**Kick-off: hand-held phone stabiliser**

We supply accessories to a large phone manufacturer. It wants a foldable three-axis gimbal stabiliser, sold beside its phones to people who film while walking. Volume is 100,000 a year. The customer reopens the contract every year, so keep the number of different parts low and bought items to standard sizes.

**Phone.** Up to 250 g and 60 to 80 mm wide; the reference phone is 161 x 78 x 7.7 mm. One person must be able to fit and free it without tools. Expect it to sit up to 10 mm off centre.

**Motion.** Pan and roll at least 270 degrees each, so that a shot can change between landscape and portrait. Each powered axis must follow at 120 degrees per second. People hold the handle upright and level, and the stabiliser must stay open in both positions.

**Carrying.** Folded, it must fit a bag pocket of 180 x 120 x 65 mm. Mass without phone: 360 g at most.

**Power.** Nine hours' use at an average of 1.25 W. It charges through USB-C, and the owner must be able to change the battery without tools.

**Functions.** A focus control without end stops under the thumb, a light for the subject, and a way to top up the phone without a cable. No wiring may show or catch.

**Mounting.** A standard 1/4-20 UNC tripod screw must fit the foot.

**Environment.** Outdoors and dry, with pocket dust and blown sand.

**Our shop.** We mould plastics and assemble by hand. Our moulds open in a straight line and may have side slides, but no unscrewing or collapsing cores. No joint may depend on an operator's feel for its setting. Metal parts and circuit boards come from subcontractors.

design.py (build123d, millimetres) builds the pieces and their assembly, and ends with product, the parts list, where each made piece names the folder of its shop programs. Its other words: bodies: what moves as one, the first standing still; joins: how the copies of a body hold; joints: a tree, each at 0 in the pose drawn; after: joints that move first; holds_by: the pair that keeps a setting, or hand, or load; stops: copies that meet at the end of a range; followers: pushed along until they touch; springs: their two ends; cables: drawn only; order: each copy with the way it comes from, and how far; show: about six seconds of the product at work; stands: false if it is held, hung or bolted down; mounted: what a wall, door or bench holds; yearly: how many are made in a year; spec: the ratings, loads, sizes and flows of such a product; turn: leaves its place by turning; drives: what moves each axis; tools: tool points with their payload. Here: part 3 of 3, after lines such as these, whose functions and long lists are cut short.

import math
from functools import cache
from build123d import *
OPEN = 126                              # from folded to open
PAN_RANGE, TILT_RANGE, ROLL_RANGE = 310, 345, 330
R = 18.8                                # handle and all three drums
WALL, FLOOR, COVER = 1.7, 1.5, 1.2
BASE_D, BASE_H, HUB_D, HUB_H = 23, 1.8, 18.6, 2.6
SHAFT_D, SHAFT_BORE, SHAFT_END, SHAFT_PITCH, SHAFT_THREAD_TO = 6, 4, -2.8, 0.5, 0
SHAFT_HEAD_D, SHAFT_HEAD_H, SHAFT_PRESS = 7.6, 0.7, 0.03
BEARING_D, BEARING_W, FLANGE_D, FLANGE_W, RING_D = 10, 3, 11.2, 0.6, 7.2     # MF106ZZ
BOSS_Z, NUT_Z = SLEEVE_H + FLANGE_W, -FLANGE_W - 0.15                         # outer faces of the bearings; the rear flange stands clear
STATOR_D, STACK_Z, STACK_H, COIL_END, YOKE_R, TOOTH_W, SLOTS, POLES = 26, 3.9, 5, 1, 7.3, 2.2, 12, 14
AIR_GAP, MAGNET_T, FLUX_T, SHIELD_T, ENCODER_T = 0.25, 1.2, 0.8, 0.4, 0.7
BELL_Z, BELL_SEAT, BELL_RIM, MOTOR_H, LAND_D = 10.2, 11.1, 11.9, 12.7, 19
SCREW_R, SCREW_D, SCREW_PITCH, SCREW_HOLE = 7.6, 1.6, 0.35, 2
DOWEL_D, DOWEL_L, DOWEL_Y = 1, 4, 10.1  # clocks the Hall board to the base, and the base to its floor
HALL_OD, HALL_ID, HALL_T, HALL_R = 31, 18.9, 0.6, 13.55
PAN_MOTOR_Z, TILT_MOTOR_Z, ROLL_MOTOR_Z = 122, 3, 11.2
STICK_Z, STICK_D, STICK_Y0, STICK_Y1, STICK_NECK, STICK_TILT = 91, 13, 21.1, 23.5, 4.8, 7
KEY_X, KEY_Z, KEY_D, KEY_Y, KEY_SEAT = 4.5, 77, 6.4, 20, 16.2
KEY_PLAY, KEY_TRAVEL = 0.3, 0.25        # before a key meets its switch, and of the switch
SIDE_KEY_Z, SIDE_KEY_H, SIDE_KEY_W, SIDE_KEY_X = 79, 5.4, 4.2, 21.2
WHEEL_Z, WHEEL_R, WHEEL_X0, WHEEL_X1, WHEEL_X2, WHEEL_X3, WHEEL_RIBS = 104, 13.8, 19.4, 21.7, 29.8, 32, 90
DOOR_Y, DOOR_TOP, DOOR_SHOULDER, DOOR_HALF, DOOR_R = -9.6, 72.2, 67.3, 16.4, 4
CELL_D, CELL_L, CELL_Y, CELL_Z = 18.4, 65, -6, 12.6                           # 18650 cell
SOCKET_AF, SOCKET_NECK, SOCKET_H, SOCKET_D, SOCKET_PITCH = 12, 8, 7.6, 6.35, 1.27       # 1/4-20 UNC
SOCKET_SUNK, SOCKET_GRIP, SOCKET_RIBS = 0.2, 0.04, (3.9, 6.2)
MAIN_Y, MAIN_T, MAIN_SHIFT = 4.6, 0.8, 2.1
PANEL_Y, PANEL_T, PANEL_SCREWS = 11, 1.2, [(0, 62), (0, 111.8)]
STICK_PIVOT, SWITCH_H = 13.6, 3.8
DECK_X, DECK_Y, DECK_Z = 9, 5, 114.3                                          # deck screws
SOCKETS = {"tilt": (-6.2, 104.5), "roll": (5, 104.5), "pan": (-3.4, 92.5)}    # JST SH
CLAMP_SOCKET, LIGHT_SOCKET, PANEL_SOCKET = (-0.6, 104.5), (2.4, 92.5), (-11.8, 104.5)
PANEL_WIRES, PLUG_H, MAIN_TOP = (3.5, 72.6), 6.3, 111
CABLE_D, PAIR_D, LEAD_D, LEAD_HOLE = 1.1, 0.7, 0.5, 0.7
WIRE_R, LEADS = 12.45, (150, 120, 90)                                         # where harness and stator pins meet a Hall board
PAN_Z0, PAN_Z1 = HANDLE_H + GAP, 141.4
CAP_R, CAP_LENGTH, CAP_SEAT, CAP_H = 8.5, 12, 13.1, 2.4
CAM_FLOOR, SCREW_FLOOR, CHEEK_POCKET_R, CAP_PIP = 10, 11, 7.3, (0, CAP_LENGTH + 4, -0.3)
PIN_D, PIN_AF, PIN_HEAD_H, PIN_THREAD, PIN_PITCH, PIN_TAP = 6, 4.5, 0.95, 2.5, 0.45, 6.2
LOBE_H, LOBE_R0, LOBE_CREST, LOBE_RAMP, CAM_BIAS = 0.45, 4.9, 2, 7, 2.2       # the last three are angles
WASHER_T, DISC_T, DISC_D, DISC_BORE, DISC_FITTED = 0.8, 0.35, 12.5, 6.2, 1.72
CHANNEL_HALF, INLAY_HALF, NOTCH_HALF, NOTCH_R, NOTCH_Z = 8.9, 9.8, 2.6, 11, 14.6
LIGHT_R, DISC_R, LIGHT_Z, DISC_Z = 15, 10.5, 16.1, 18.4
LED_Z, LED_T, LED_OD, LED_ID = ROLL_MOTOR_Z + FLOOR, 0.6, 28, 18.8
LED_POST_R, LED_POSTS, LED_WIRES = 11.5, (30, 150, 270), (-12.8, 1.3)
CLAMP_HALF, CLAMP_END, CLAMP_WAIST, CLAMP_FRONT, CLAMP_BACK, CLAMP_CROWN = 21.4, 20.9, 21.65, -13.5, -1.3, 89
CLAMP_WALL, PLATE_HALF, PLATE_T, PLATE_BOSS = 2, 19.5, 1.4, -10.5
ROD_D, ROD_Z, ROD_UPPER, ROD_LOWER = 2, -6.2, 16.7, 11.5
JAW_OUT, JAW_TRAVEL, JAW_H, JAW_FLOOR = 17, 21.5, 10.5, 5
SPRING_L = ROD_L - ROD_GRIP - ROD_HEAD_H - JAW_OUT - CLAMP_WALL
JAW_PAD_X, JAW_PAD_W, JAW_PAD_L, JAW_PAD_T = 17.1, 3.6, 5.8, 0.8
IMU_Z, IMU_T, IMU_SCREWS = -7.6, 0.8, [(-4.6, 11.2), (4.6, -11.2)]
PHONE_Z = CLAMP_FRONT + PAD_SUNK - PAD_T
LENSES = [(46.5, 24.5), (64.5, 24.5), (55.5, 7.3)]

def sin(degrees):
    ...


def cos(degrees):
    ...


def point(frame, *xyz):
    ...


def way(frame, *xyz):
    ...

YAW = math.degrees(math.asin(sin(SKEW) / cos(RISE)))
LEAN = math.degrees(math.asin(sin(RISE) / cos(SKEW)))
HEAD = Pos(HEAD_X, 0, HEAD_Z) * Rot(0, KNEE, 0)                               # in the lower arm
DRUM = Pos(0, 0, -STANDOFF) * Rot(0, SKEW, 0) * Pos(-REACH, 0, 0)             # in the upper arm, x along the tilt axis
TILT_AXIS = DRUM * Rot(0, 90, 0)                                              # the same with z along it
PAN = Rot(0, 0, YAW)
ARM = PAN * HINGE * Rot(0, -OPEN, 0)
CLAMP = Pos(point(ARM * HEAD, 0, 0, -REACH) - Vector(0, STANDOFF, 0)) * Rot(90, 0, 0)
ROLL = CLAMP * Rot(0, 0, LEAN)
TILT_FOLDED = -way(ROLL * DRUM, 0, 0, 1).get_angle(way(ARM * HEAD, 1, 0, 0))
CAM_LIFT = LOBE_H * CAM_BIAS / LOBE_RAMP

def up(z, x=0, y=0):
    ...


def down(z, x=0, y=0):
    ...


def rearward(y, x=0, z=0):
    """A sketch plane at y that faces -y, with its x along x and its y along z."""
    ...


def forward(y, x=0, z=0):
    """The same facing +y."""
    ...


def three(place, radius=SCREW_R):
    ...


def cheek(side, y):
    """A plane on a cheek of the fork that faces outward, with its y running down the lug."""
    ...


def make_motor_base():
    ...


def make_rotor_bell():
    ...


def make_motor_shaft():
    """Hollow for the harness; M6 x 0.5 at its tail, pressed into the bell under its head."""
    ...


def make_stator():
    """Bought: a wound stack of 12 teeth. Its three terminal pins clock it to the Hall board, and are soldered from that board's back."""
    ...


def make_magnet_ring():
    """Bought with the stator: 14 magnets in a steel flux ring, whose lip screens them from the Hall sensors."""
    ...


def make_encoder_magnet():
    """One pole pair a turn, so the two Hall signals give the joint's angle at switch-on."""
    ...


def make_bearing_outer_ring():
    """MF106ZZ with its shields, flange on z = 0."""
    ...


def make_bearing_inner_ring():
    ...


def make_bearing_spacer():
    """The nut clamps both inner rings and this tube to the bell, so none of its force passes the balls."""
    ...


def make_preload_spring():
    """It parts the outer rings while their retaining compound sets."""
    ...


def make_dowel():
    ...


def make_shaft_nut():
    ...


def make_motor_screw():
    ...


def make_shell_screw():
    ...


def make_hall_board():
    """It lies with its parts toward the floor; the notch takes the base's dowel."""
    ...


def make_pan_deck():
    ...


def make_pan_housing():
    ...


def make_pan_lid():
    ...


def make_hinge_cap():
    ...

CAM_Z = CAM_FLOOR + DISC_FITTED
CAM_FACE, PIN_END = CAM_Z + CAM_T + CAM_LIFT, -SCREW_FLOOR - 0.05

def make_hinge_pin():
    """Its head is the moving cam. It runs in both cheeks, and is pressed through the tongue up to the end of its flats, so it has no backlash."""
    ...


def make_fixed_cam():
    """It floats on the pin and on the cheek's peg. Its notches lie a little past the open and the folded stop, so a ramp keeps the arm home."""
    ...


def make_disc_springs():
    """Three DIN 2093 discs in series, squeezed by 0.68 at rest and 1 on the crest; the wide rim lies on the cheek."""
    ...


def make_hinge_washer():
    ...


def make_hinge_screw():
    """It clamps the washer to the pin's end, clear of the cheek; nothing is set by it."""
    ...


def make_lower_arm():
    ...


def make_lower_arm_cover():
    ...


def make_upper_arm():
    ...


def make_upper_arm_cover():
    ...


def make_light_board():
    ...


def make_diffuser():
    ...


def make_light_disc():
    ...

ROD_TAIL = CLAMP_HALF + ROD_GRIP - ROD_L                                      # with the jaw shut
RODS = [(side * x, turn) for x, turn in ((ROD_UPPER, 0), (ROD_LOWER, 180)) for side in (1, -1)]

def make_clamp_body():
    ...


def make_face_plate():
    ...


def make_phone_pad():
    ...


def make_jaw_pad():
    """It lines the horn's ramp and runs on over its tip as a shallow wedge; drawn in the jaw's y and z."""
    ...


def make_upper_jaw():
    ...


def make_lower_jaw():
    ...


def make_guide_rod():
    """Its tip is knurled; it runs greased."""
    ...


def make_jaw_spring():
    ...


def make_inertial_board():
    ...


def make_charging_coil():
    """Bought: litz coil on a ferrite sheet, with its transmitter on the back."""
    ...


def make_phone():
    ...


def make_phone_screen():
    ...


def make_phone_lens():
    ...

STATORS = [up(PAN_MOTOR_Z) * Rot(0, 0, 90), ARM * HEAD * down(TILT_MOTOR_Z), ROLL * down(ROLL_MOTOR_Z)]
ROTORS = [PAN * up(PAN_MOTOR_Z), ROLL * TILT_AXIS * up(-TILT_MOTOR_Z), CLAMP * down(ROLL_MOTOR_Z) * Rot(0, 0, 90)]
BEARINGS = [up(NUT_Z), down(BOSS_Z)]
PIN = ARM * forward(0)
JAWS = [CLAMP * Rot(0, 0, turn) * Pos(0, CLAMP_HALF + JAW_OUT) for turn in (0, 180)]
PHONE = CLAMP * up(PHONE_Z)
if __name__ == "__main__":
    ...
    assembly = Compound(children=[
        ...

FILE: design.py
        *[rearward(DECK_Y - 1.55, side * DECK_X, DECK_Z) * make_shell_screw() for side in (1, -1)],  # Shell screw
        Location() * make_pan_deck(),  # Pan deck-1

        *[motor * make_motor_base() for motor in STATORS],  # Motor base
        *[motor * up(HUB_H - DOWEL_L, 0, DOWEL_Y) * make_dowel() for motor in STATORS],  # Dowel
        *[motor * down(BASE_H + HALL_T) * make_hall_board() for motor in STATORS],  # Hall encoder board
        *[motor * make_stator() for motor in STATORS],  # Stator
        *[motor * seat * make_bearing_outer_ring() for motor in STATORS for seat in BEARINGS],  # Bearing outer ring
        *[motor * seat * make_bearing_inner_ring() for motor in ROTORS for seat in BEARINGS],  # Bearing inner ring
        *[motor * make_rotor_bell() for motor in ROTORS],  # Rotor bell
        *[motor * make_magnet_ring() for motor in ROTORS],  # Rotor magnet ring
        *[motor * make_motor_shaft() for motor in ROTORS],  # Motor shaft
        *[motor * down(STACK_Z - SHIELD_T) * make_encoder_magnet() for motor in ROTORS],  # Encoder magnet
        *[motor * up(NUT_Z + BEARING_W) * make_bearing_spacer() for motor in ROTORS],  # Bearing spacer
        *[motor * up(NUT_Z + BEARING_W) * make_preload_spring() for motor in STATORS],  # Preload spring
        *[motor * down(NUT_Z) * make_shaft_nut() for motor in ROTORS],  # Shaft nut
        *[spot * down(-FLOOR) * make_motor_screw() for motor in STATORS for spot in three(motor)],  # Motor screw
        *[spot * up(MOTOR_H + FLOOR) * make_motor_screw() for motor in ROTORS for spot in three(motor)],  # Motor screw

        PAN * make_pan_housing(),  # Pan housing-1
        PAN * make_pan_lid(),  # Pan lid-1
        *[PAN * cheek(side, CAP_SEAT) * make_hinge_cap() for side in (1, -1)],  # Hinge cap
        PAN * cheek(1, CAM_FLOOR) * make_disc_springs(),  # Disc spring-1
        PAN * cheek(1, CAM_Z) * make_fixed_cam(),  # Fixed cam-1
        PIN * make_hinge_pin(),  # Hinge pin-1
        PIN * down(PIN_END) * make_hinge_washer(),  # Hinge washer-1
        PIN * down(PIN_END - WASHER_T) * make_hinge_screw(),  # Hinge screw-1
        ARM * make_lower_arm(),  # Lower arm-1
        ARM * make_lower_arm_cover(),  # Lower arm cover-1

        ROLL * make_upper_arm(),  # Upper arm-1
        ROLL * make_upper_arm_cover(),  # Upper arm cover-1
        ROLL * up(LED_Z) * make_light_board(),  # Light board-1
        ROLL * make_diffuser(),  # Light diffuser-1
        ROLL * make_light_disc(),  # Light disc-1

        CLAMP * make_clamp_body(),  # Clamp body-1
        CLAMP * make_face_plate(),  # Face plate-1
        CLAMP * up(PHONE_Z) * make_phone_pad(),  # Phone pad-1
        CLAMP * down(IMU_Z + IMU_T) * make_inertial_board(),  # Inertial sensor board-1
        CLAMP * up(CLAMP_FRONT + PLATE_T) * make_charging_coil(),  # Charging coil-1
        JAWS[0] * make_upper_jaw(),  # Upper jaw-1
        JAWS[1] * make_lower_jaw(),  # Lower jaw-1
        *[place * Pos(side * JAW_PAD_X, 0) * make_jaw_pad() for place in JAWS for side in (1, -1)],  # Jaw pad
        *[CLAMP * Rot(0, 0, turn) * forward(ROD_TAIL + JAW_OUT, x, ROD_Z) * make_guide_rod() for x, turn in RODS],  # Guide rod
        *[CLAMP * Rot(0, 0, turn) * rearward(CLAMP_HALF - CLAMP_WALL, x, ROD_Z) * make_jaw_spring() for x, turn in RODS],  # Jaw spring
        PHONE * make_phone(),  # Phone-1
        PHONE * make_phone_screen(),  # Phone screen-1
        *[PHONE * Pos(x, y) * make_phone_lens() for x, y in LENSES],  # Phone lens
    ])


# ================================================================ product
def copies(name, *numbers):
    return [f"{name}-{n}" for n in numbers]


def one(*names):
    return [f"{name}-1" for name in names]


def made(folder, material, finish, **more):
    return {"folder": folder, "material": material, "finish": finish, **more}


def bought(name, material, finish, grams, **more):
    return {"bought": name, "material": material, "finish": finish, "grams": grams, **more}


def thread(d, pitch, z0, z1, male=False, x=0, y=0):
    return {"male": male, "d": d, "pitch": pitch, "from": [x, y, z0], "to": [x, y, z1]}


def tapped(z0, z1):
    return [thread(SCREW_D, SCREW_PITCH, z0, z1, False, spot.position.X, spot.position.Y) for spot in three(Pos())]


def base_screws(n):
    return copies("Motor screw", *range(3 * n - 2, 3 * n + 1))


def bell_screws(n):
    return base_screws(n + 3)


def stator_side(n):
    return [*(f"{name}-{n}" for name in ("Motor base", "Dowel", "Hall encoder board", "Stator", "Preload spring")),
            *copies("Bearing outer ring", 2 * n - 1, 2 * n), *base_screws(n)]


def rotor_side(n):
    return [*(f"{name}-{n}" for name in ("Rotor bell", "Rotor magnet ring", "Encoder magnet", "Motor shaft", "Bearing spacer", "Shaft nut")),
            *copies("Bearing inner ring", 2 * n - 1, 2 * n), *bell_screws(n)]


def motor_joins(n):
    return [[f"Stator-{n}", f"Motor base-{n}", "glue"], [f"Hall encoder board-{n}", f"Motor base-{n}", "glue"],
            [f"Stator-{n}", f"Hall encoder board-{n}", "solder"], [f"Dowel-{n}", f"Motor base-{n}", "press"],
            [f"Rotor magnet ring-{n}", f"Rotor bell-{n}", "glue"], [f"Encoder magnet-{n}", f"Rotor magnet ring-{n}", "glue"],
            [f"Motor shaft-{n}", f"Rotor bell-{n}", "press"], [f"Shaft nut-{n}", f"Motor shaft-{n}", "glue"],
            *[[outer, f"Motor base-{n}", "glue"] for outer in copies("Bearing outer ring", 2 * n - 1, 2 * n)]]


def put(what, direction=None, travel=15):
    step = {"put": [what] if isinstance(what, str) else what}
    return {**step, "from": direction, "travel": travel} if direction is not None else step


def group(name, *steps):
    return {"group": name, "steps": list(steps)}


def motor_steps(n, name):
    out = way(STATORS[n - 1], 0, 0, 1)
    bearing = lambda k: [f"Bearing outer ring-{k}", f"Bearing inner ring-{k}"]
    return [group(f"{name} rotor", put(f"Rotor bell-{n}"), put(f"Motor shaft-{n}", out, 18), put(f"Rotor magnet ring-{n}", -out),
                  put(f"Encoder magnet-{n}", -out)),
            group(f"{name} stator", put(f"Stator-{n}"), put(f"Hall encoder board-{n}", -out)),
            group(f"{name} motor", put(f"Motor base-{n}"), put(f"Dowel-{n}", -out), put(f"@{name} stator", out), put(bearing(2 * n), out),
                  put(f"@{name} rotor", out, 18), put(f"Bearing spacer-{n}", -out), put(f"Preload spring-{n}", -out), put(bearing(2 * n - 1), -out),
                  put(f"Shaft nut-{n}", -out))]

def jaw_steps(name, first):
    inward = -way(JAWS[first // 3], 0, 1, 0)
    return [*[group(f"rod {k}", put(f"Guide rod-{k}"), put(f"Jaw spring-{k}", -inward, 50)) for k in (first, first + 1)],
            group(name, put(f"{name}-1"), *[put(f"@rod {k}", inward) for k in (first, first + 1)],
                  put(copies("Jaw pad", first, first + 1), inward, 6))]


def axis_joint(name, on, moves, frame, low, high):
    return {"name": name, "type": "hinge", "on": on, "moves": moves, "at": frame.position, "axis": way(frame, 0, 0, 1), "range": [low, high]}


def slide(name, on, at, axis, low, high, **more):
    return {"name": name, "type": "slide", "on": on, "moves": name, "at": at, "axis": axis, "range": [low, high], **more}


GREY, DARK, BLACK = "#a3a5a8 plastic", "#595b5e plastic", "black plastic"
FILLED = "PA6-GF30"
MOTOR = "frameless brushless gimbal motor 2605, 12 slots 14 poles, 3.7 V 1 A"
BEARING = "flanged ball bearing MF106ZZ 6x10x3"
ENCODER = "hollow-shaft rotary encoder 10 mm, surface mount, 1.75 hexagon, 24 detents"
STICK = "analogue thumb joystick 13 x 13 with push switch, spring centred"
KEY_SWITCH = "tact switch 4.5 x 4.5 x 3.8, 12 V 50 mA"
SIDE_SWITCH = "right-angle tact switch 6 x 6, 12 V 50 mA"
HANDSET = "smartphone 160.8 x 78.1 x 7.65"
X, Y, Z = Vector(1, 0, 0), Vector(0, 1, 0), Vector(0, 0, 1)
PIN_WAY, TILT_WAY = way(PIN, 0, 0, 1), way(ROLL * TILT_AXIS, 0, 0, 1)
BACK_SOCKETS = [*copies("Harness socket", 1, 2, 3), *one("Clamp socket", "Light socket", "Panel socket")]
KEYS = [  # name, key, plunger, switch, guide, place, way in
    ("shutter", "Key-1", "Key switch plunger-1", "Key switch-1", "Display window-1", [KEY_X, KEY_SEAT, KEY_Z], -Y),
    ("power", "Key-2", "Key switch plunger-2", "Key switch-2", "Display window-1", [-KEY_X, KEY_SEAT, KEY_Z], -Y),
    ("side", "Side key-1", "Side switch plunger-1", "Side switch-1", "Front shell-1", [R, 0, SIDE_KEY_Z], -X)]
FOLDED = {"pan": -90 - YAW, "tilt": TILT_FOLDED, "roll": 90 + LEAN, "upper jaw": -JAW_OUT, "lower jaw": -JAW_OUT}


def through(body, frame, *stations):
    """Stations of a cable, each a point and a heading in the frame."""
    return [[body, point(frame, *at), way(frame, *heading).normalized()] for at, heading in stations]


def cable(d, cores, colour, *runs):
    return {"d": d, "cores": cores, "finish": f"{colour} plastic", "through": [station for run in runs for station in run]}


def from_plug(x, z, y, rise):
    """Out of a socket on the main board's back, and round to upright at y."""
    return through("handle", Pos(), ((x, MAIN_Y - PLUG_H, z), (0, -1, 0)), ((x, y, z + rise), (0, 0, 1)))


def to_tilt_head(bore_x, bore_y, lane):
    """Through the pan shaft, in a deep loop in the fork that the fold draws on, behind the hinge pin and along the lower arm."""
    top, under_lid, over_pin, rising = PAN_MOTOR_Z + MOTOR_H + SHAFT_HEAD_H, PAN_Z1 - COVER - 1, PIN_AF / 2 + 2, (cos(OPEN), 0, sin(OPEN))
    return [*through("handle", PAN, ((bore_x, bore_y, PAN_MOTOR_Z + SHAFT_END - 0.6), (0, 0, 1))),
            *through("pan housing", PAN, ((bore_x, bore_y, top - 0.6), (0, 0, 1)), ((-5, lane, under_lid), (-1, 0, 0)), ((-16.6, lane, under_lid), (-1, 0, 0)),
                     ((-20.2, lane, 135.6), (0, 0, -1)), ((-20.2, lane, 132), (0, 0, -1)), ((-23.7, lane, 128.5), (-1, 0, 0)), ((-26.6, lane, 130), rising),
                     ((-36.6, lane, 143.6), rising)),
            *through("lower arm", ARM, ((4, lane, over_pin), (1, 0, 0)), ((48, lane, 3), (1, 0, 0))),
            *through("lower arm", ARM * HEAD, ((-19, lane, 9.5), (1, 0, 0)))]


def to_roll_housing(bore_x, bore_y, lane):
    """Through the tilt shaft and along the upper arm."""
    head = MOTOR_H - TILT_MOTOR_Z + SHAFT_HEAD_H
    return [*through("lower arm", ARM * HEAD, ((-5.5, lane, 9.5), (1, 0, 0)), ((bore_x, bore_y, TILT_MOTOR_Z - SHAFT_END - 0.4), (0, 0, -1))),
            *through("upper arm", ROLL * DRUM, ((head - 1.2, bore_y, bore_x), (1, 0, 0)), ((head + 3.4, lane, 4.5), (1, 0, 2)), ((24, lane, 12), (1, 0, 0))),
            *through("upper arm", ROLL, ((-36, lane, 11.5), (1, 0, -0.05)))]


SPREAD, BEHIND = 0.62, MAIN_Y - PLUG_H - 4
CABLES = [
    cable(CABLE_D, 7, "black", from_plug(*SOCKETS["pan"], -WIRE_R, 14),
          through("handle", STATORS[0], ((-WIRE_R, 0, -3), (0, 0, 1)), ((-WIRE_R, 0, BASE_H), (0, 0, 1)))),
    cable(CABLE_D, 7, "blue", from_plug(*SOCKETS["tilt"], BEHIND, 4), to_tilt_head(-SPREAD, -SPREAD, -1.8),
          through("lower arm", STATORS[1], ((-WIRE_R, 1.2, -1.6), (0, 0, 1)), ((-WIRE_R, 1.2, BASE_H), (0, 0, 1)))),
    cable(CABLE_D, 7, "green", from_plug(*SOCKETS["roll"], BEHIND, 4), to_tilt_head(SPREAD, -SPREAD, -0.6), to_roll_housing(-SPREAD, -SPREAD, -1.3),
          through("upper arm", ROLL, ((-16.4, -1.3, LED_Z - 0.5), (1, 0, 0)), ((-WIRE_R, -1.3, ROLL_MOTOR_Z - BASE_H), (0, 0, -1)))),
    cable(CABLE_D, 6, "white", from_plug(*CLAMP_SOCKET, BEHIND, 4), to_tilt_head(SPREAD, SPREAD, 0.6), to_roll_housing(SPREAD, 0, 0),
          through("upper arm", ROLL, ((-19, 0, NOTCH_Z - 0.7), (1, 0, 0)), ((-9.6, 0, NOTCH_Z - 0.7), (1, 0, 0)), ((-2.8, 0, LIGHT_Z + 0.1), (1, 0, 0)),
                  ((0.7, 0, ROLL_MOTOR_Z + 1.5), (0, 0, -1))),
          through("clamp", CLAMP, ((0, 0, ROLL_MOTOR_Z - MOTOR_H), (0, 0, -1)), ((0, 0, IMU_Z + IMU_T), (0, 0, -1)))),
    cable(PAIR_D, 2, "red", from_plug(*LIGHT_SOCKET, BEHIND - 2, 7), through("handle", Pos(), ((LIGHT_SOCKET[0], BEHIND - 2, 108), (0, 0, 1))),
          to_tilt_head(-SPREAD, SPREAD, 1.6), to_roll_housing(-SPREAD, SPREAD, 1.3),
          through("upper arm", ROLL, ((-15.2, 1.3, ROLL_MOTOR_Z - 0.7), (1, 0, 0)), ((*LED_WIRES, LED_Z), (0, 0, 1)))),
    cable(PAIR_D, 2, "red", through("clamp", CLAMP, ((0, -5, IMU_Z), (0, 0, -1)), ((0, -5, CLAMP_FRONT + PLATE_T + 2.3), (0, 0, -1)))),
    cable(CABLE_D, 7, "yellow", from_plug(*PANEL_SOCKET, BEHIND + 0.5, 3.5),
          through("handle", Pos(), ((-4.4, -0.5, MAIN_TOP + 1.4), (0, 1, 0)), ((-4.4, MAIN_Y + 0.2, MAIN_TOP + 1.4), (0, 1, 0)),
                  ((-4.4, 8.4, MAIN_TOP - 2.2), (0, 0, -1)), ((PANEL_WIRES[0], 8.4, PANEL_WIRES[1] + 5), (0, 0, -1)),
                  ((PANEL_WIRES[0], PANEL_Y - PANEL_T, PANEL_WIRES[1]), (0, 1, -1)))),
]

product = {
    "name": "Foldable three-axis smartphone gimbal stabilizer, hand-held",
    "yearly": 100000,
    "pieces": {
        "Front shell": made("front_shell", "ABS", GREY),
        "Rear shell": made("rear_shell", "ABS", GREY),
        "Battery cover": made("battery_cover", "ABS", GREY),
        "Grip pad": made("grip_pad", "rubber EPDM", "#5c5e61 rubber"),
        "Display window": made("window", "PC", BLACK),
        "Key": made("key", "ABS", GREY),
        "Joystick cap": made("joystick_cap", "TPU", GREY),
        "Side key": made("side_key", "ABS", DARK),
        "Wheel hub": made("wheel_hub", "PC", GREY),
        "Wheel ring": made("wheel_ring", "TPE", DARK),
        "Wheel cap": made("wheel_cap", "ABS", GREY),
        "Tripod socket": made("tripod_socket", "brass C360", "nickel", threads=[thread(SOCKET_D, SOCKET_PITCH, SOCKET_SUNK, SOCKET_H)]),
        "Cell contact": made("cell_contact", "stainless spring steel 301", "nickel", flexible=True),
        "Main board": made("main_board", "FR4", "FR4"),
        "Control board": made("control_board", "FR4", "FR4"),
        "Hall encoder board": made("hall_board", "FR4", "FR4"),
        "Light board": made("light_board", "FR4", "white plastic"),
        "Inertial sensor board": made("inertial_board", "FR4", "FR4"),
        "Pan deck": made("pan_deck", FILLED, DARK),
        "Motor base": made("motor_base", "aluminium 6061-T6", "aluminium", threads=tapped(0, HUB_H)),
        "Rotor bell": made("rotor_bell", "aluminium 6061-T6", "aluminium", threads=tapped(BELL_Z, MOTOR_H)),
        "Motor shaft": made("motor_shaft", "stainless steel 303", "stainless steel", threads=[thread(SHAFT_D, SHAFT_PITCH, SHAFT_END, SHAFT_THREAD_TO, True)]),
        "Bearing spacer": made("bearing_spacer", "brass C360", "brass"),
        "Preload spring": made("preload_spring", "spring steel", "steel"),
        "Pan housing": made("pan_housing", FILLED, GREY),
        "Pan lid": made("pan_lid", "ABS", GREY),
        "Hinge cap": made("hinge_cap", "ABS", "chrome"),
        "Fixed cam": made("fixed_cam", "alloy steel 42CrMo4", "blackened steel"),
        "Hinge pin": made("hinge_pin", "alloy steel 42CrMo4", "blackened steel", threads=[thread(PIN_THREAD, PIN_PITCH, PIN_END, PIN_END + PIN_TAP)]),
        "Lower arm": made("lower_arm", FILLED, GREY),
        "Lower arm cover": made("lower_arm_cover", "ABS", GREY),
        "Upper arm": made("upper_arm", FILLED, GREY),
        "Upper arm cover": made("upper_arm_cover", "ABS", GREY),
        "Light diffuser": made("diffuser", "PC", "white plastic"),
        "Light disc": made("light_disc", "ABS", GREY),
        "Clamp body": made("clamp_body", "ABS", GREY),
        "Face plate": made("face_plate", "ABS", GREY),
        "Phone pad": made("phone_pad", "rubber EPDM", "#5c5e61 rubber"),
        "Upper jaw": made("upper_jaw", "PC-ABS", GREY),
        "Lower jaw": made("lower_jaw", "PC-ABS", GREY),
        "Jaw pad": made("jaw_pad", "rubber EPDM", "#5c5e61 rubber"),
        "Guide rod": made("guide_rod", "stainless steel 304", "stainless steel"),
        "Jaw spring": made("jaw_spring", "spring steel", "steel"),
        "Stator": bought(MOTOR, "copper", "copper", 15),
        "Rotor magnet ring": bought(MOTOR, "steel", "blackened steel", 8.2),
        "Encoder magnet": bought("bonded NdFeB encoder ring magnet 26.5 x 30.5 x 0.7, two poles on its face", "steel", "blackened steel", 0.75),
        "Bearing outer ring": bought(BEARING, "steel", "steel", 0.5),
        "Bearing inner ring": bought(BEARING, "steel", "steel", 0.3),
        "Dowel": bought("slotted spring pin ISO 8752 1 x 4, A2", "stainless steel", "stainless steel", 0.015),
        "Shaft nut": bought("thin panel nut M6 x 0.5, 8 across flats", "steel", "zinc steel", 0.35, threads=[thread(SHAFT_D, SHAFT_PITCH, 0, 1.8)]),
        "Motor screw": {"bought": "ISO7045 M1.6x4"},  # ordered with a nylon locking patch
        "Board screw": {"bought": "TAPPING 1.6x5"},
        "Shell screw": {"bought": "TAPPING 2x6"},
        "Hinge screw": {"bought": "ISO7045 M2.5x6"},  # ordered with a nylon locking patch
        "Hinge washer": bought("large washer DIN 9021 M2.5, 2.7 x 8 x 0.8", "steel", "steel", 0.28),
        "Disc spring": bought("stack of 3 disc springs DIN 2093 12.5 x 6.2 x 0.35, 2.4 free", "spring steel", "blackened steel", 0.75),
        "Magnet": {"bought": "MAGNET 3x1"},
        "Cell": bought("lithium-ion cell 18650, 3.7 V 3.2 Ah", "steel", "#2f6fc0 plastic", 47),
        "USB-C socket": bought("USB-C receptacle, 6 pins, 5 V 3 A", "stainless steel", "stainless steel", 0.6),
        "Harness socket": bought("connector JST SH 7 pins, top entry, with plug, 1 A", "PA6", "white plastic", 0.2),
        "Light socket": bought("connector JST SH 2 pins, top entry, with plug, 1 A", "PA6", "white plastic", 0.1),
        "Clamp socket": bought("connector JST SH 6 pins, top entry, with plug, 1 A", "PA6", "white plastic", 0.2),
        "Panel socket": bought("connector JST SH 8 pins, top entry, with plug, 1 A", "PA6", "white plastic", 0.2),
        "Display": bought("OLED display module 0.32 inch, I2C, 3.3 V", "glass", BLACK, 0.7),
        "Wheel encoder": bought(ENCODER, "steel", "steel", 0.6),
        "Wheel encoder rotor": bought(ENCODER, "acetal (POM)", BLACK, 0.1),
        "Joystick": bought(STICK, "PA6", BLACK, 1.3),
        "Joystick lever": bought(STICK, "steel", "steel", 0.3),
        "Key switch": bought(KEY_SWITCH, "PA6", BLACK, 0.1),
        "Key switch plunger": bought(KEY_SWITCH, "PA6", BLACK, 0.02),
        "Side switch": bought(SIDE_SWITCH, "PA6", BLACK, 0.3),
        "Side switch plunger": bought(SIDE_SWITCH, "PA6", BLACK, 0.03),
        "Charging coil": bought("Qi wireless charging transmitter 5 V 2.5 W, coil 19 x 26 on ferrite", "copper", "copper", 3.5),
        "Phone": bought(HANDSET, "glass", "#55534e paint", 215, prop=True),
        "Phone screen": bought(HANDSET, "glass", BLACK, 22, prop=True),
        "Phone lens": bought(HANDSET, "glass", "#0b0d14 plastic", 0.3, prop=True),
    },
    "bodies": {
        "handle": one("Front shell"),
        "pan housing": [*one("Pan housing", "Pan lid", "Disc spring"), *copies("Hinge cap", 1, 2), *rotor_side(1)],
        "hinge cam": one("Fixed cam"),
        "lower arm": [*one("Lower arm", "Lower arm cover", "Hinge pin", "Hinge washer", "Hinge screw"), *stator_side(2)],
        "upper arm": [*one("Upper arm", "Upper arm cover", "Light board", "Light diffuser", "Light disc"), *rotor_side(2), *stator_side(3)],
        "clamp": [*one("Clamp body", "Face plate", "Phone pad", "Inertial sensor board", "Charging coil"), *copies("Board screw", *range(8, 14)),
                  *copies("Jaw spring", 1, 2, 3, 4), *rotor_side(3)],
        "upper jaw": ["Upper jaw-1", *copies("Guide rod", 1, 2), *copies("Jaw pad", 1, 2)],
        "lower jaw": ["Lower jaw-1", *copies("Guide rod", 3, 4), *copies("Jaw pad", 3, 4)],
        "phone": [*one("Phone", "Phone screen"), *copies("Phone lens", 1, 2, 3)],
        "wheel": one("Wheel hub", "Wheel ring", "Wheel cap", "Wheel encoder rotor"),
        "joystick": one("Joystick cap", "Joystick lever"),
        **{f"{name} key": [key] for name, key, *_ in KEYS},
        **{f"{name} switch": [plunger] for name, _, plunger, *_ in KEYS},
    },
    # Glue is retaining compound in the motors, thread locker on their nuts, and a liquid adhesive under window, hinge caps and the light's pieces;
    # pads and coil are self-adhesive. Lid and arm covers, which open the way to harness and motor screws, are snapped and pressed on dry.
    "joins": [
        *motor_joins(1), *motor_joins(2), *motor_joins(3),
        ["Display window-1", "Front shell-1", "glue"], ["Grip pad-1", "Battery cover-1", "glue"],
        *[[f"Magnet-{k}", "Rear shell-1", "glue"] for k in (1, 2)], *[[f"Magnet-{k}", "Battery cover-1", "glue"] for k in (3, 4)],
        ["Magnet-1", "Magnet-3", "magnet"], ["Magnet-2", "Magnet-4", "magnet"],
        ["Battery cover-1", "Rear shell-1", "snap"], ["Rear shell-1", "Pan deck-1", "snap"],
        *[[part, "Main board-1", "solder"] for part in (*one("USB-C socket", "Wheel encoder", "Side switch"), *copies("Cell contact", 1, 2), *BACK_SOCKETS)],
        *[[part, "Control board-1", "solder"] for part in (*one("Display", "Joystick"), *copies("Key switch", 1, 2))],
        ["Joystick cap-1", "Joystick lever-1", "press"], ["Wheel ring-1", "Wheel hub-1", "press"], ["Wheel cap-1", "Wheel hub-1", "glue"],
        ["Hinge pin-1", "Lower arm-1", "press"],
        ["Pan lid-1", "Pan housing-1", "snap"], *[[cap, "Pan housing-1", "glue"] for cap in copies("Hinge cap", 1, 2)],
        ["Lower arm cover-1", "Lower arm-1", "snap"], ["Lower arm cover-1", "Lower arm-1", "press"], ["Upper arm cover-1", "Upper arm-1", "press"],
        ["Light board-1", "Upper arm-1", "glue"], ["Light diffuser-1", "Upper arm-1", "glue"], ["Light disc-1", "Light diffuser-1", "glue"],
        ["Charging coil-1", "Face plate-1", "glue"], ["Phone pad-1", "Face plate-1", "glue"],
        *[[f"{part}-{k}", "Upper jaw-1" if k < 3 else "Lower jaw-1", how] for k in (1, 2, 3, 4) for part, how in (("Guide rod", "press"), ("Jaw pad", "glue"))],
    ],
    "joints": [
        axis_joint("pan", "handle", "pan housing", ROTORS[0], -PAN_RANGE / 2, PAN_RANGE / 2),
        {**axis_joint("fold", "pan housing", "lower arm", PIN, 0, OPEN), "after": FOLDED, "holds_by": ["Hinge pin-1", "Fixed cam-1"]},
        axis_joint("tilt", "lower arm", "upper arm", ROTORS[1], TILT_FOLDED, TILT_FOLDED + TILT_RANGE),
        axis_joint("roll", "upper arm", "clamp", CLAMP, -ROLL_RANGE / 2, ROLL_RANGE / 2),
        slide("hinge cam", "pan housing", PIN.position, PIN_WAY, CAM_LIFT - LOBE_H - 0.02, CAM_LIFT),
        slide("upper jaw", "clamp", JAWS[0].position, Z, -JAW_OUT, JAW_TRAVEL - JAW_OUT),
        slide("lower jaw", "clamp", JAWS[1].position, -Z, -JAW_OUT, JAW_TRAVEL - JAW_OUT),
        slide("phone", "clamp", PHONE.position, X, 0, 110, loose=True),  # gripped by the jaws, which are pulled apart to free it
        {"name": "wheel", "type": "hinge", "on": "handle", "moves": "wheel", "at": [WHEEL_X0, 0, WHEEL_Z], "axis": X,
         "holds_by": ["Wheel encoder rotor-1", "Wheel encoder-1"]},
        {"name": "joystick", "type": "ball", "on": "handle", "moves": "joystick", "at": [0, STICK_PIVOT, STICK_Z], "axis": Y,
         "range": [-STICK_TILT, STICK_TILT], "holds_by": ["Joystick lever-1", "Joystick-1"]},
        *[slide(f"{name} {part}", "handle", at, inward, 0, travel)
          for name, *_, at, inward in KEYS for part, travel in (("key", KEY_PLAY + KEY_TRAVEL), ("switch", KEY_TRAVEL))],
    ],
    "stops": [
        {"joint": "fold", "at": 0, "between": ["Lower arm-1", "Pan housing-1"]},
        {"joint": "fold", "at": OPEN, "between": ["Lower arm-1", "Pan housing-1"]},
        *[{"joint": f"{name} jaw", "at": at, "between": [part, "Clamp body-1"]}
          for name, piece, rod in (("upper", "Upper jaw-1", "Guide rod-1"), ("lower", "Lower jaw-1", "Guide rod-3"))
          for at, part in ((-JAW_OUT, piece), (JAW_TRAVEL - JAW_OUT, rod))],
        *[{"joint": f"{name} key", "at": 0, "between": [key, guide]} for name, key, _, _, guide, *_ in KEYS],
        *[{"joint": f"{name} switch", "at": KEY_TRAVEL, "between": [plunger, switch]} for name, _, plunger, switch, *_ in KEYS],
    ],
    "followers": [{"joint": "hinge cam", "between": ["Fixed cam-1", "Hinge pin-1"], "toward": 1},
                  *[{"joint": f"{name} switch", "between": [plunger, key], "toward": -1} for name, key, plunger, *_ in KEYS]],
    "springs": [
        {"copy": "Disc spring-1", "from": ["pan housing", point(PIN, 0, 0, CAM_FLOOR)], "to": ["hinge cam", point(PIN, 0, 0, CAM_Z)]},
        *[{"copy": f"Jaw spring-{k}", "from": ["clamp", point(CLAMP * Rot(0, 0, turn), x, CLAMP_HALF - CLAMP_WALL, ROD_Z)],
           "to": ["lower jaw" if turn else "upper jaw", point(CLAMP * Rot(0, 0, turn), x, CLAMP_HALF - CLAMP_WALL - SPRING_L, ROD_Z)]}
          for k, (x, turn) in enumerate(RODS, 1)],
    ],
    # Direct drive, 70 turns a tooth, 0.05 N m an ampere: rated at 1.2 W in the winding, peak at 1 A and 3.3 W from a full cell.
    # A 250 g phone clamped 10 mm off centre asks for 0.025 N m.
    "drives": [{"joint": name, "by": [f"Stator-{n}", f"Rotor magnet ring-{n}"], "rated": 0.03, "peak": 0.05, "speed": 150}
               for n, name in enumerate(("pan", "tilt", "roll"), 1)],
    "tools": [{"on": "Phone pad-1", "at": PHONE.position, "payload_kg": 0.25}],
    # Rails: VBAT, 3.0 to 4.2 V, from the cell through a 5 A fuse, a MOSFET that blocks a reversed cell, and a protector that trips at 5.5 A or more.
    # +3V3, 20 mA, always on, for the controller alone. SENSORS, 3.3 V 60 mA, only while it is awake: Hall sensors, panel, inertial sensor, pull-ups.
    # VBUS, 5 V 1 A, from USB-C to the charger, whose thermistor lies at the cell's contact.
    # +5V, 0.5 A, from the step-up converter, which a load switch parts from the cell unless the phone charges. Switched off, it all draws 15 uA.
    # Pan, tilt and roll motor: one STSPIN233 each (1.3 A; the winding's resistance limits the motor to 1 A),
    # and 7 cores of AWG 32 for three phases, SENSORS, ground and two Hall signals to analogue inputs.
    # Fill light: a MOSFET, 2 cores, 0.2 A. Inertial sensor (I2C) and charging coil (+5V): the clamp's 6 cores.
    # Display, joystick, keys and microphone: the panel's 7 cores in a plug of 8, so only the motors' plugs are alike; their cables differ in colour.
    # No brakes and no fan. A long press of the power key, a stall or a low cell pulls the standby line of all three bridges low.
    "cables": CABLES,
    # The cables are laid in each arm before its cover goes on. Their crimped contacts pass the hollow shafts one by one,
    # and are clipped into their plugs; all six sockets face the open back of the handle until the rear shell goes on.
    "order": [
        *motor_steps(1, "pan"), *motor_steps(2, "tilt"), *motor_steps(3, "roll"),
        *jaw_steps("Upper jaw", 1), *jaw_steps("Lower jaw", 3),
        group("face", put("Face plate-1"), put("Charging coil-1", -Y)),
        group("upper arm", put("Upper arm-1"), put("@roll motor", Y), put(base_screws(3), -Y), put("Light board-1", -Y),
              put("Light diffuser-1", -Y)),
        group("arms", put("Lower arm-1"), put("@tilt motor", TILT_WAY), put(base_screws(2), -TILT_WAY),
              put("@upper arm", TILT_WAY), put(bell_screws(2), TILT_WAY, 110), put("Upper arm cover-1", Y, 30), put("Lower arm cover-1", -TILT_WAY),
              put("Clamp body-1", Y), put(bell_screws(3), Y), put("Light disc-1", -Y), put("@Upper jaw", Y), put("@Lower jaw", Y),
              put("Inertial sensor board-1", Y), put(copies("Board screw", 8, 9), Y),
              put("@face", Y, 20), put(copies("Board screw", 10, 11, 12, 13), Y, 20), put("Phone pad-1", Y, 20)),
        group("pan drive", put("Pan deck-1"), put("@pan motor", Z), put(base_screws(1), -Z)),
        group("controls", put("Control board-1"), put("Display-1", Y), put(one("Joystick", "Joystick lever"), Y),
              *[put([f"Key switch-{k}", f"Key switch plunger-{k}"], Y) for k in (1, 2)]),
        group("main board", put("Main board-1"), put("USB-C socket-1", Y), put(BACK_SOCKETS, -Y),
              put(one("Wheel encoder", "Wheel encoder rotor"), -Y), put(one("Side switch", "Side switch plunger"), -Y),
              put(copies("Cell contact", 1, 2), -Y)),
        group("wheel", put("Wheel hub-1"), put("Wheel ring-1", X), put("Wheel cap-1", X)),
        group("rear shell", put("Rear shell-1"), put(copies("Magnet", 1, 2), -Y)),
        group("battery cover", put("Battery cover-1"), put("Grip pad-1", -Y), put(copies("Magnet", 3, 4), Y)),
        group("phone", put([*one("Phone", "Phone screen"), *copies("Phone lens", 1, 2, 3)])),
        put("Front shell-1"), put("Display window-1", Y), put(copies("Key", 1, 2), -Y, 40), put("@controls", -Y, 40),
        put(copies("Board screw", 6, 7), -Y, 40), put("Joystick cap-1", Y),
        {"put": ["@main board"], "path": [[MAIN_SHIFT, 0, 0], [0, -40, 0]]}, put(copies("Board screw", 1, 2, 3, 4, 5), -Y, 30),
        put("@pan drive", Z), put(copies("Shell screw", 7, 8), -Y, 30), put("Pan housing-1", Z), put(bell_screws(1), Z, 30), put("Pan lid-1", Z),
        put("@arms", way(ARM, 1, 0, 0), 30), put("Disc spring-1", PIN_WAY), put("Fixed cam-1", PIN_WAY), put("Hinge pin-1", PIN_WAY, 32),
        put("Hinge washer-1", -PIN_WAY), put("Hinge screw-1", -PIN_WAY), put("Hinge cap-1", PIN_WAY), put("Hinge cap-2", -PIN_WAY),
        put("@wheel", X), put("Side key-1", -Y), put("Tripod socket-1", -Y), put("@rear shell", -Y, 25), put(copies("Shell screw", *range(1, 7)), -Y, 25),
        {"put": ["Cell-1"], "turn": {"at": [0, CELL_Y, 73], "axis": -X, "angle": 22}, "from": [0, -sin(22), -cos(22)], "travel": 70},
        {"put": ["@battery cover"], "turn": {"at": [0, WALL - R, DOOR_TOP], "axis": -X, "angle": 9}, "path": [[0, -0.2, -2.4], [0, -15, 0]]},
        put("@phone", X, 110),
    ],
    "show": [
        {"move": {"pan": 80, "joystick.tilt": 6}, "seconds": 1.2},
        {"move": {"pan": -80, "joystick.tilt": -6}, "seconds": 1.6},
        {"move": {"pan": 0, "joystick.tilt": 0, "tilt": 25}, "seconds": 1},
        {"move": {"tilt": -20, "wheel": 180}, "seconds": 0.8},
        {"move": {"tilt": 0}, "light": True, "seconds": 0.5},
        {"move": {"roll": 90}, "seconds": 1.2},
    ],
    "stands": False,
    "mounted": ["Tripod socket-1"],  # a tripod, which is an accessory, holds it here; more often a hand holds the grip
    "spec": {"grams": 310, "volts": 3.7, "watts": 1.25, "run_hours": 9, "use": "held", "mates": [["Tripod socket-1", "1/4-20"]]},
}
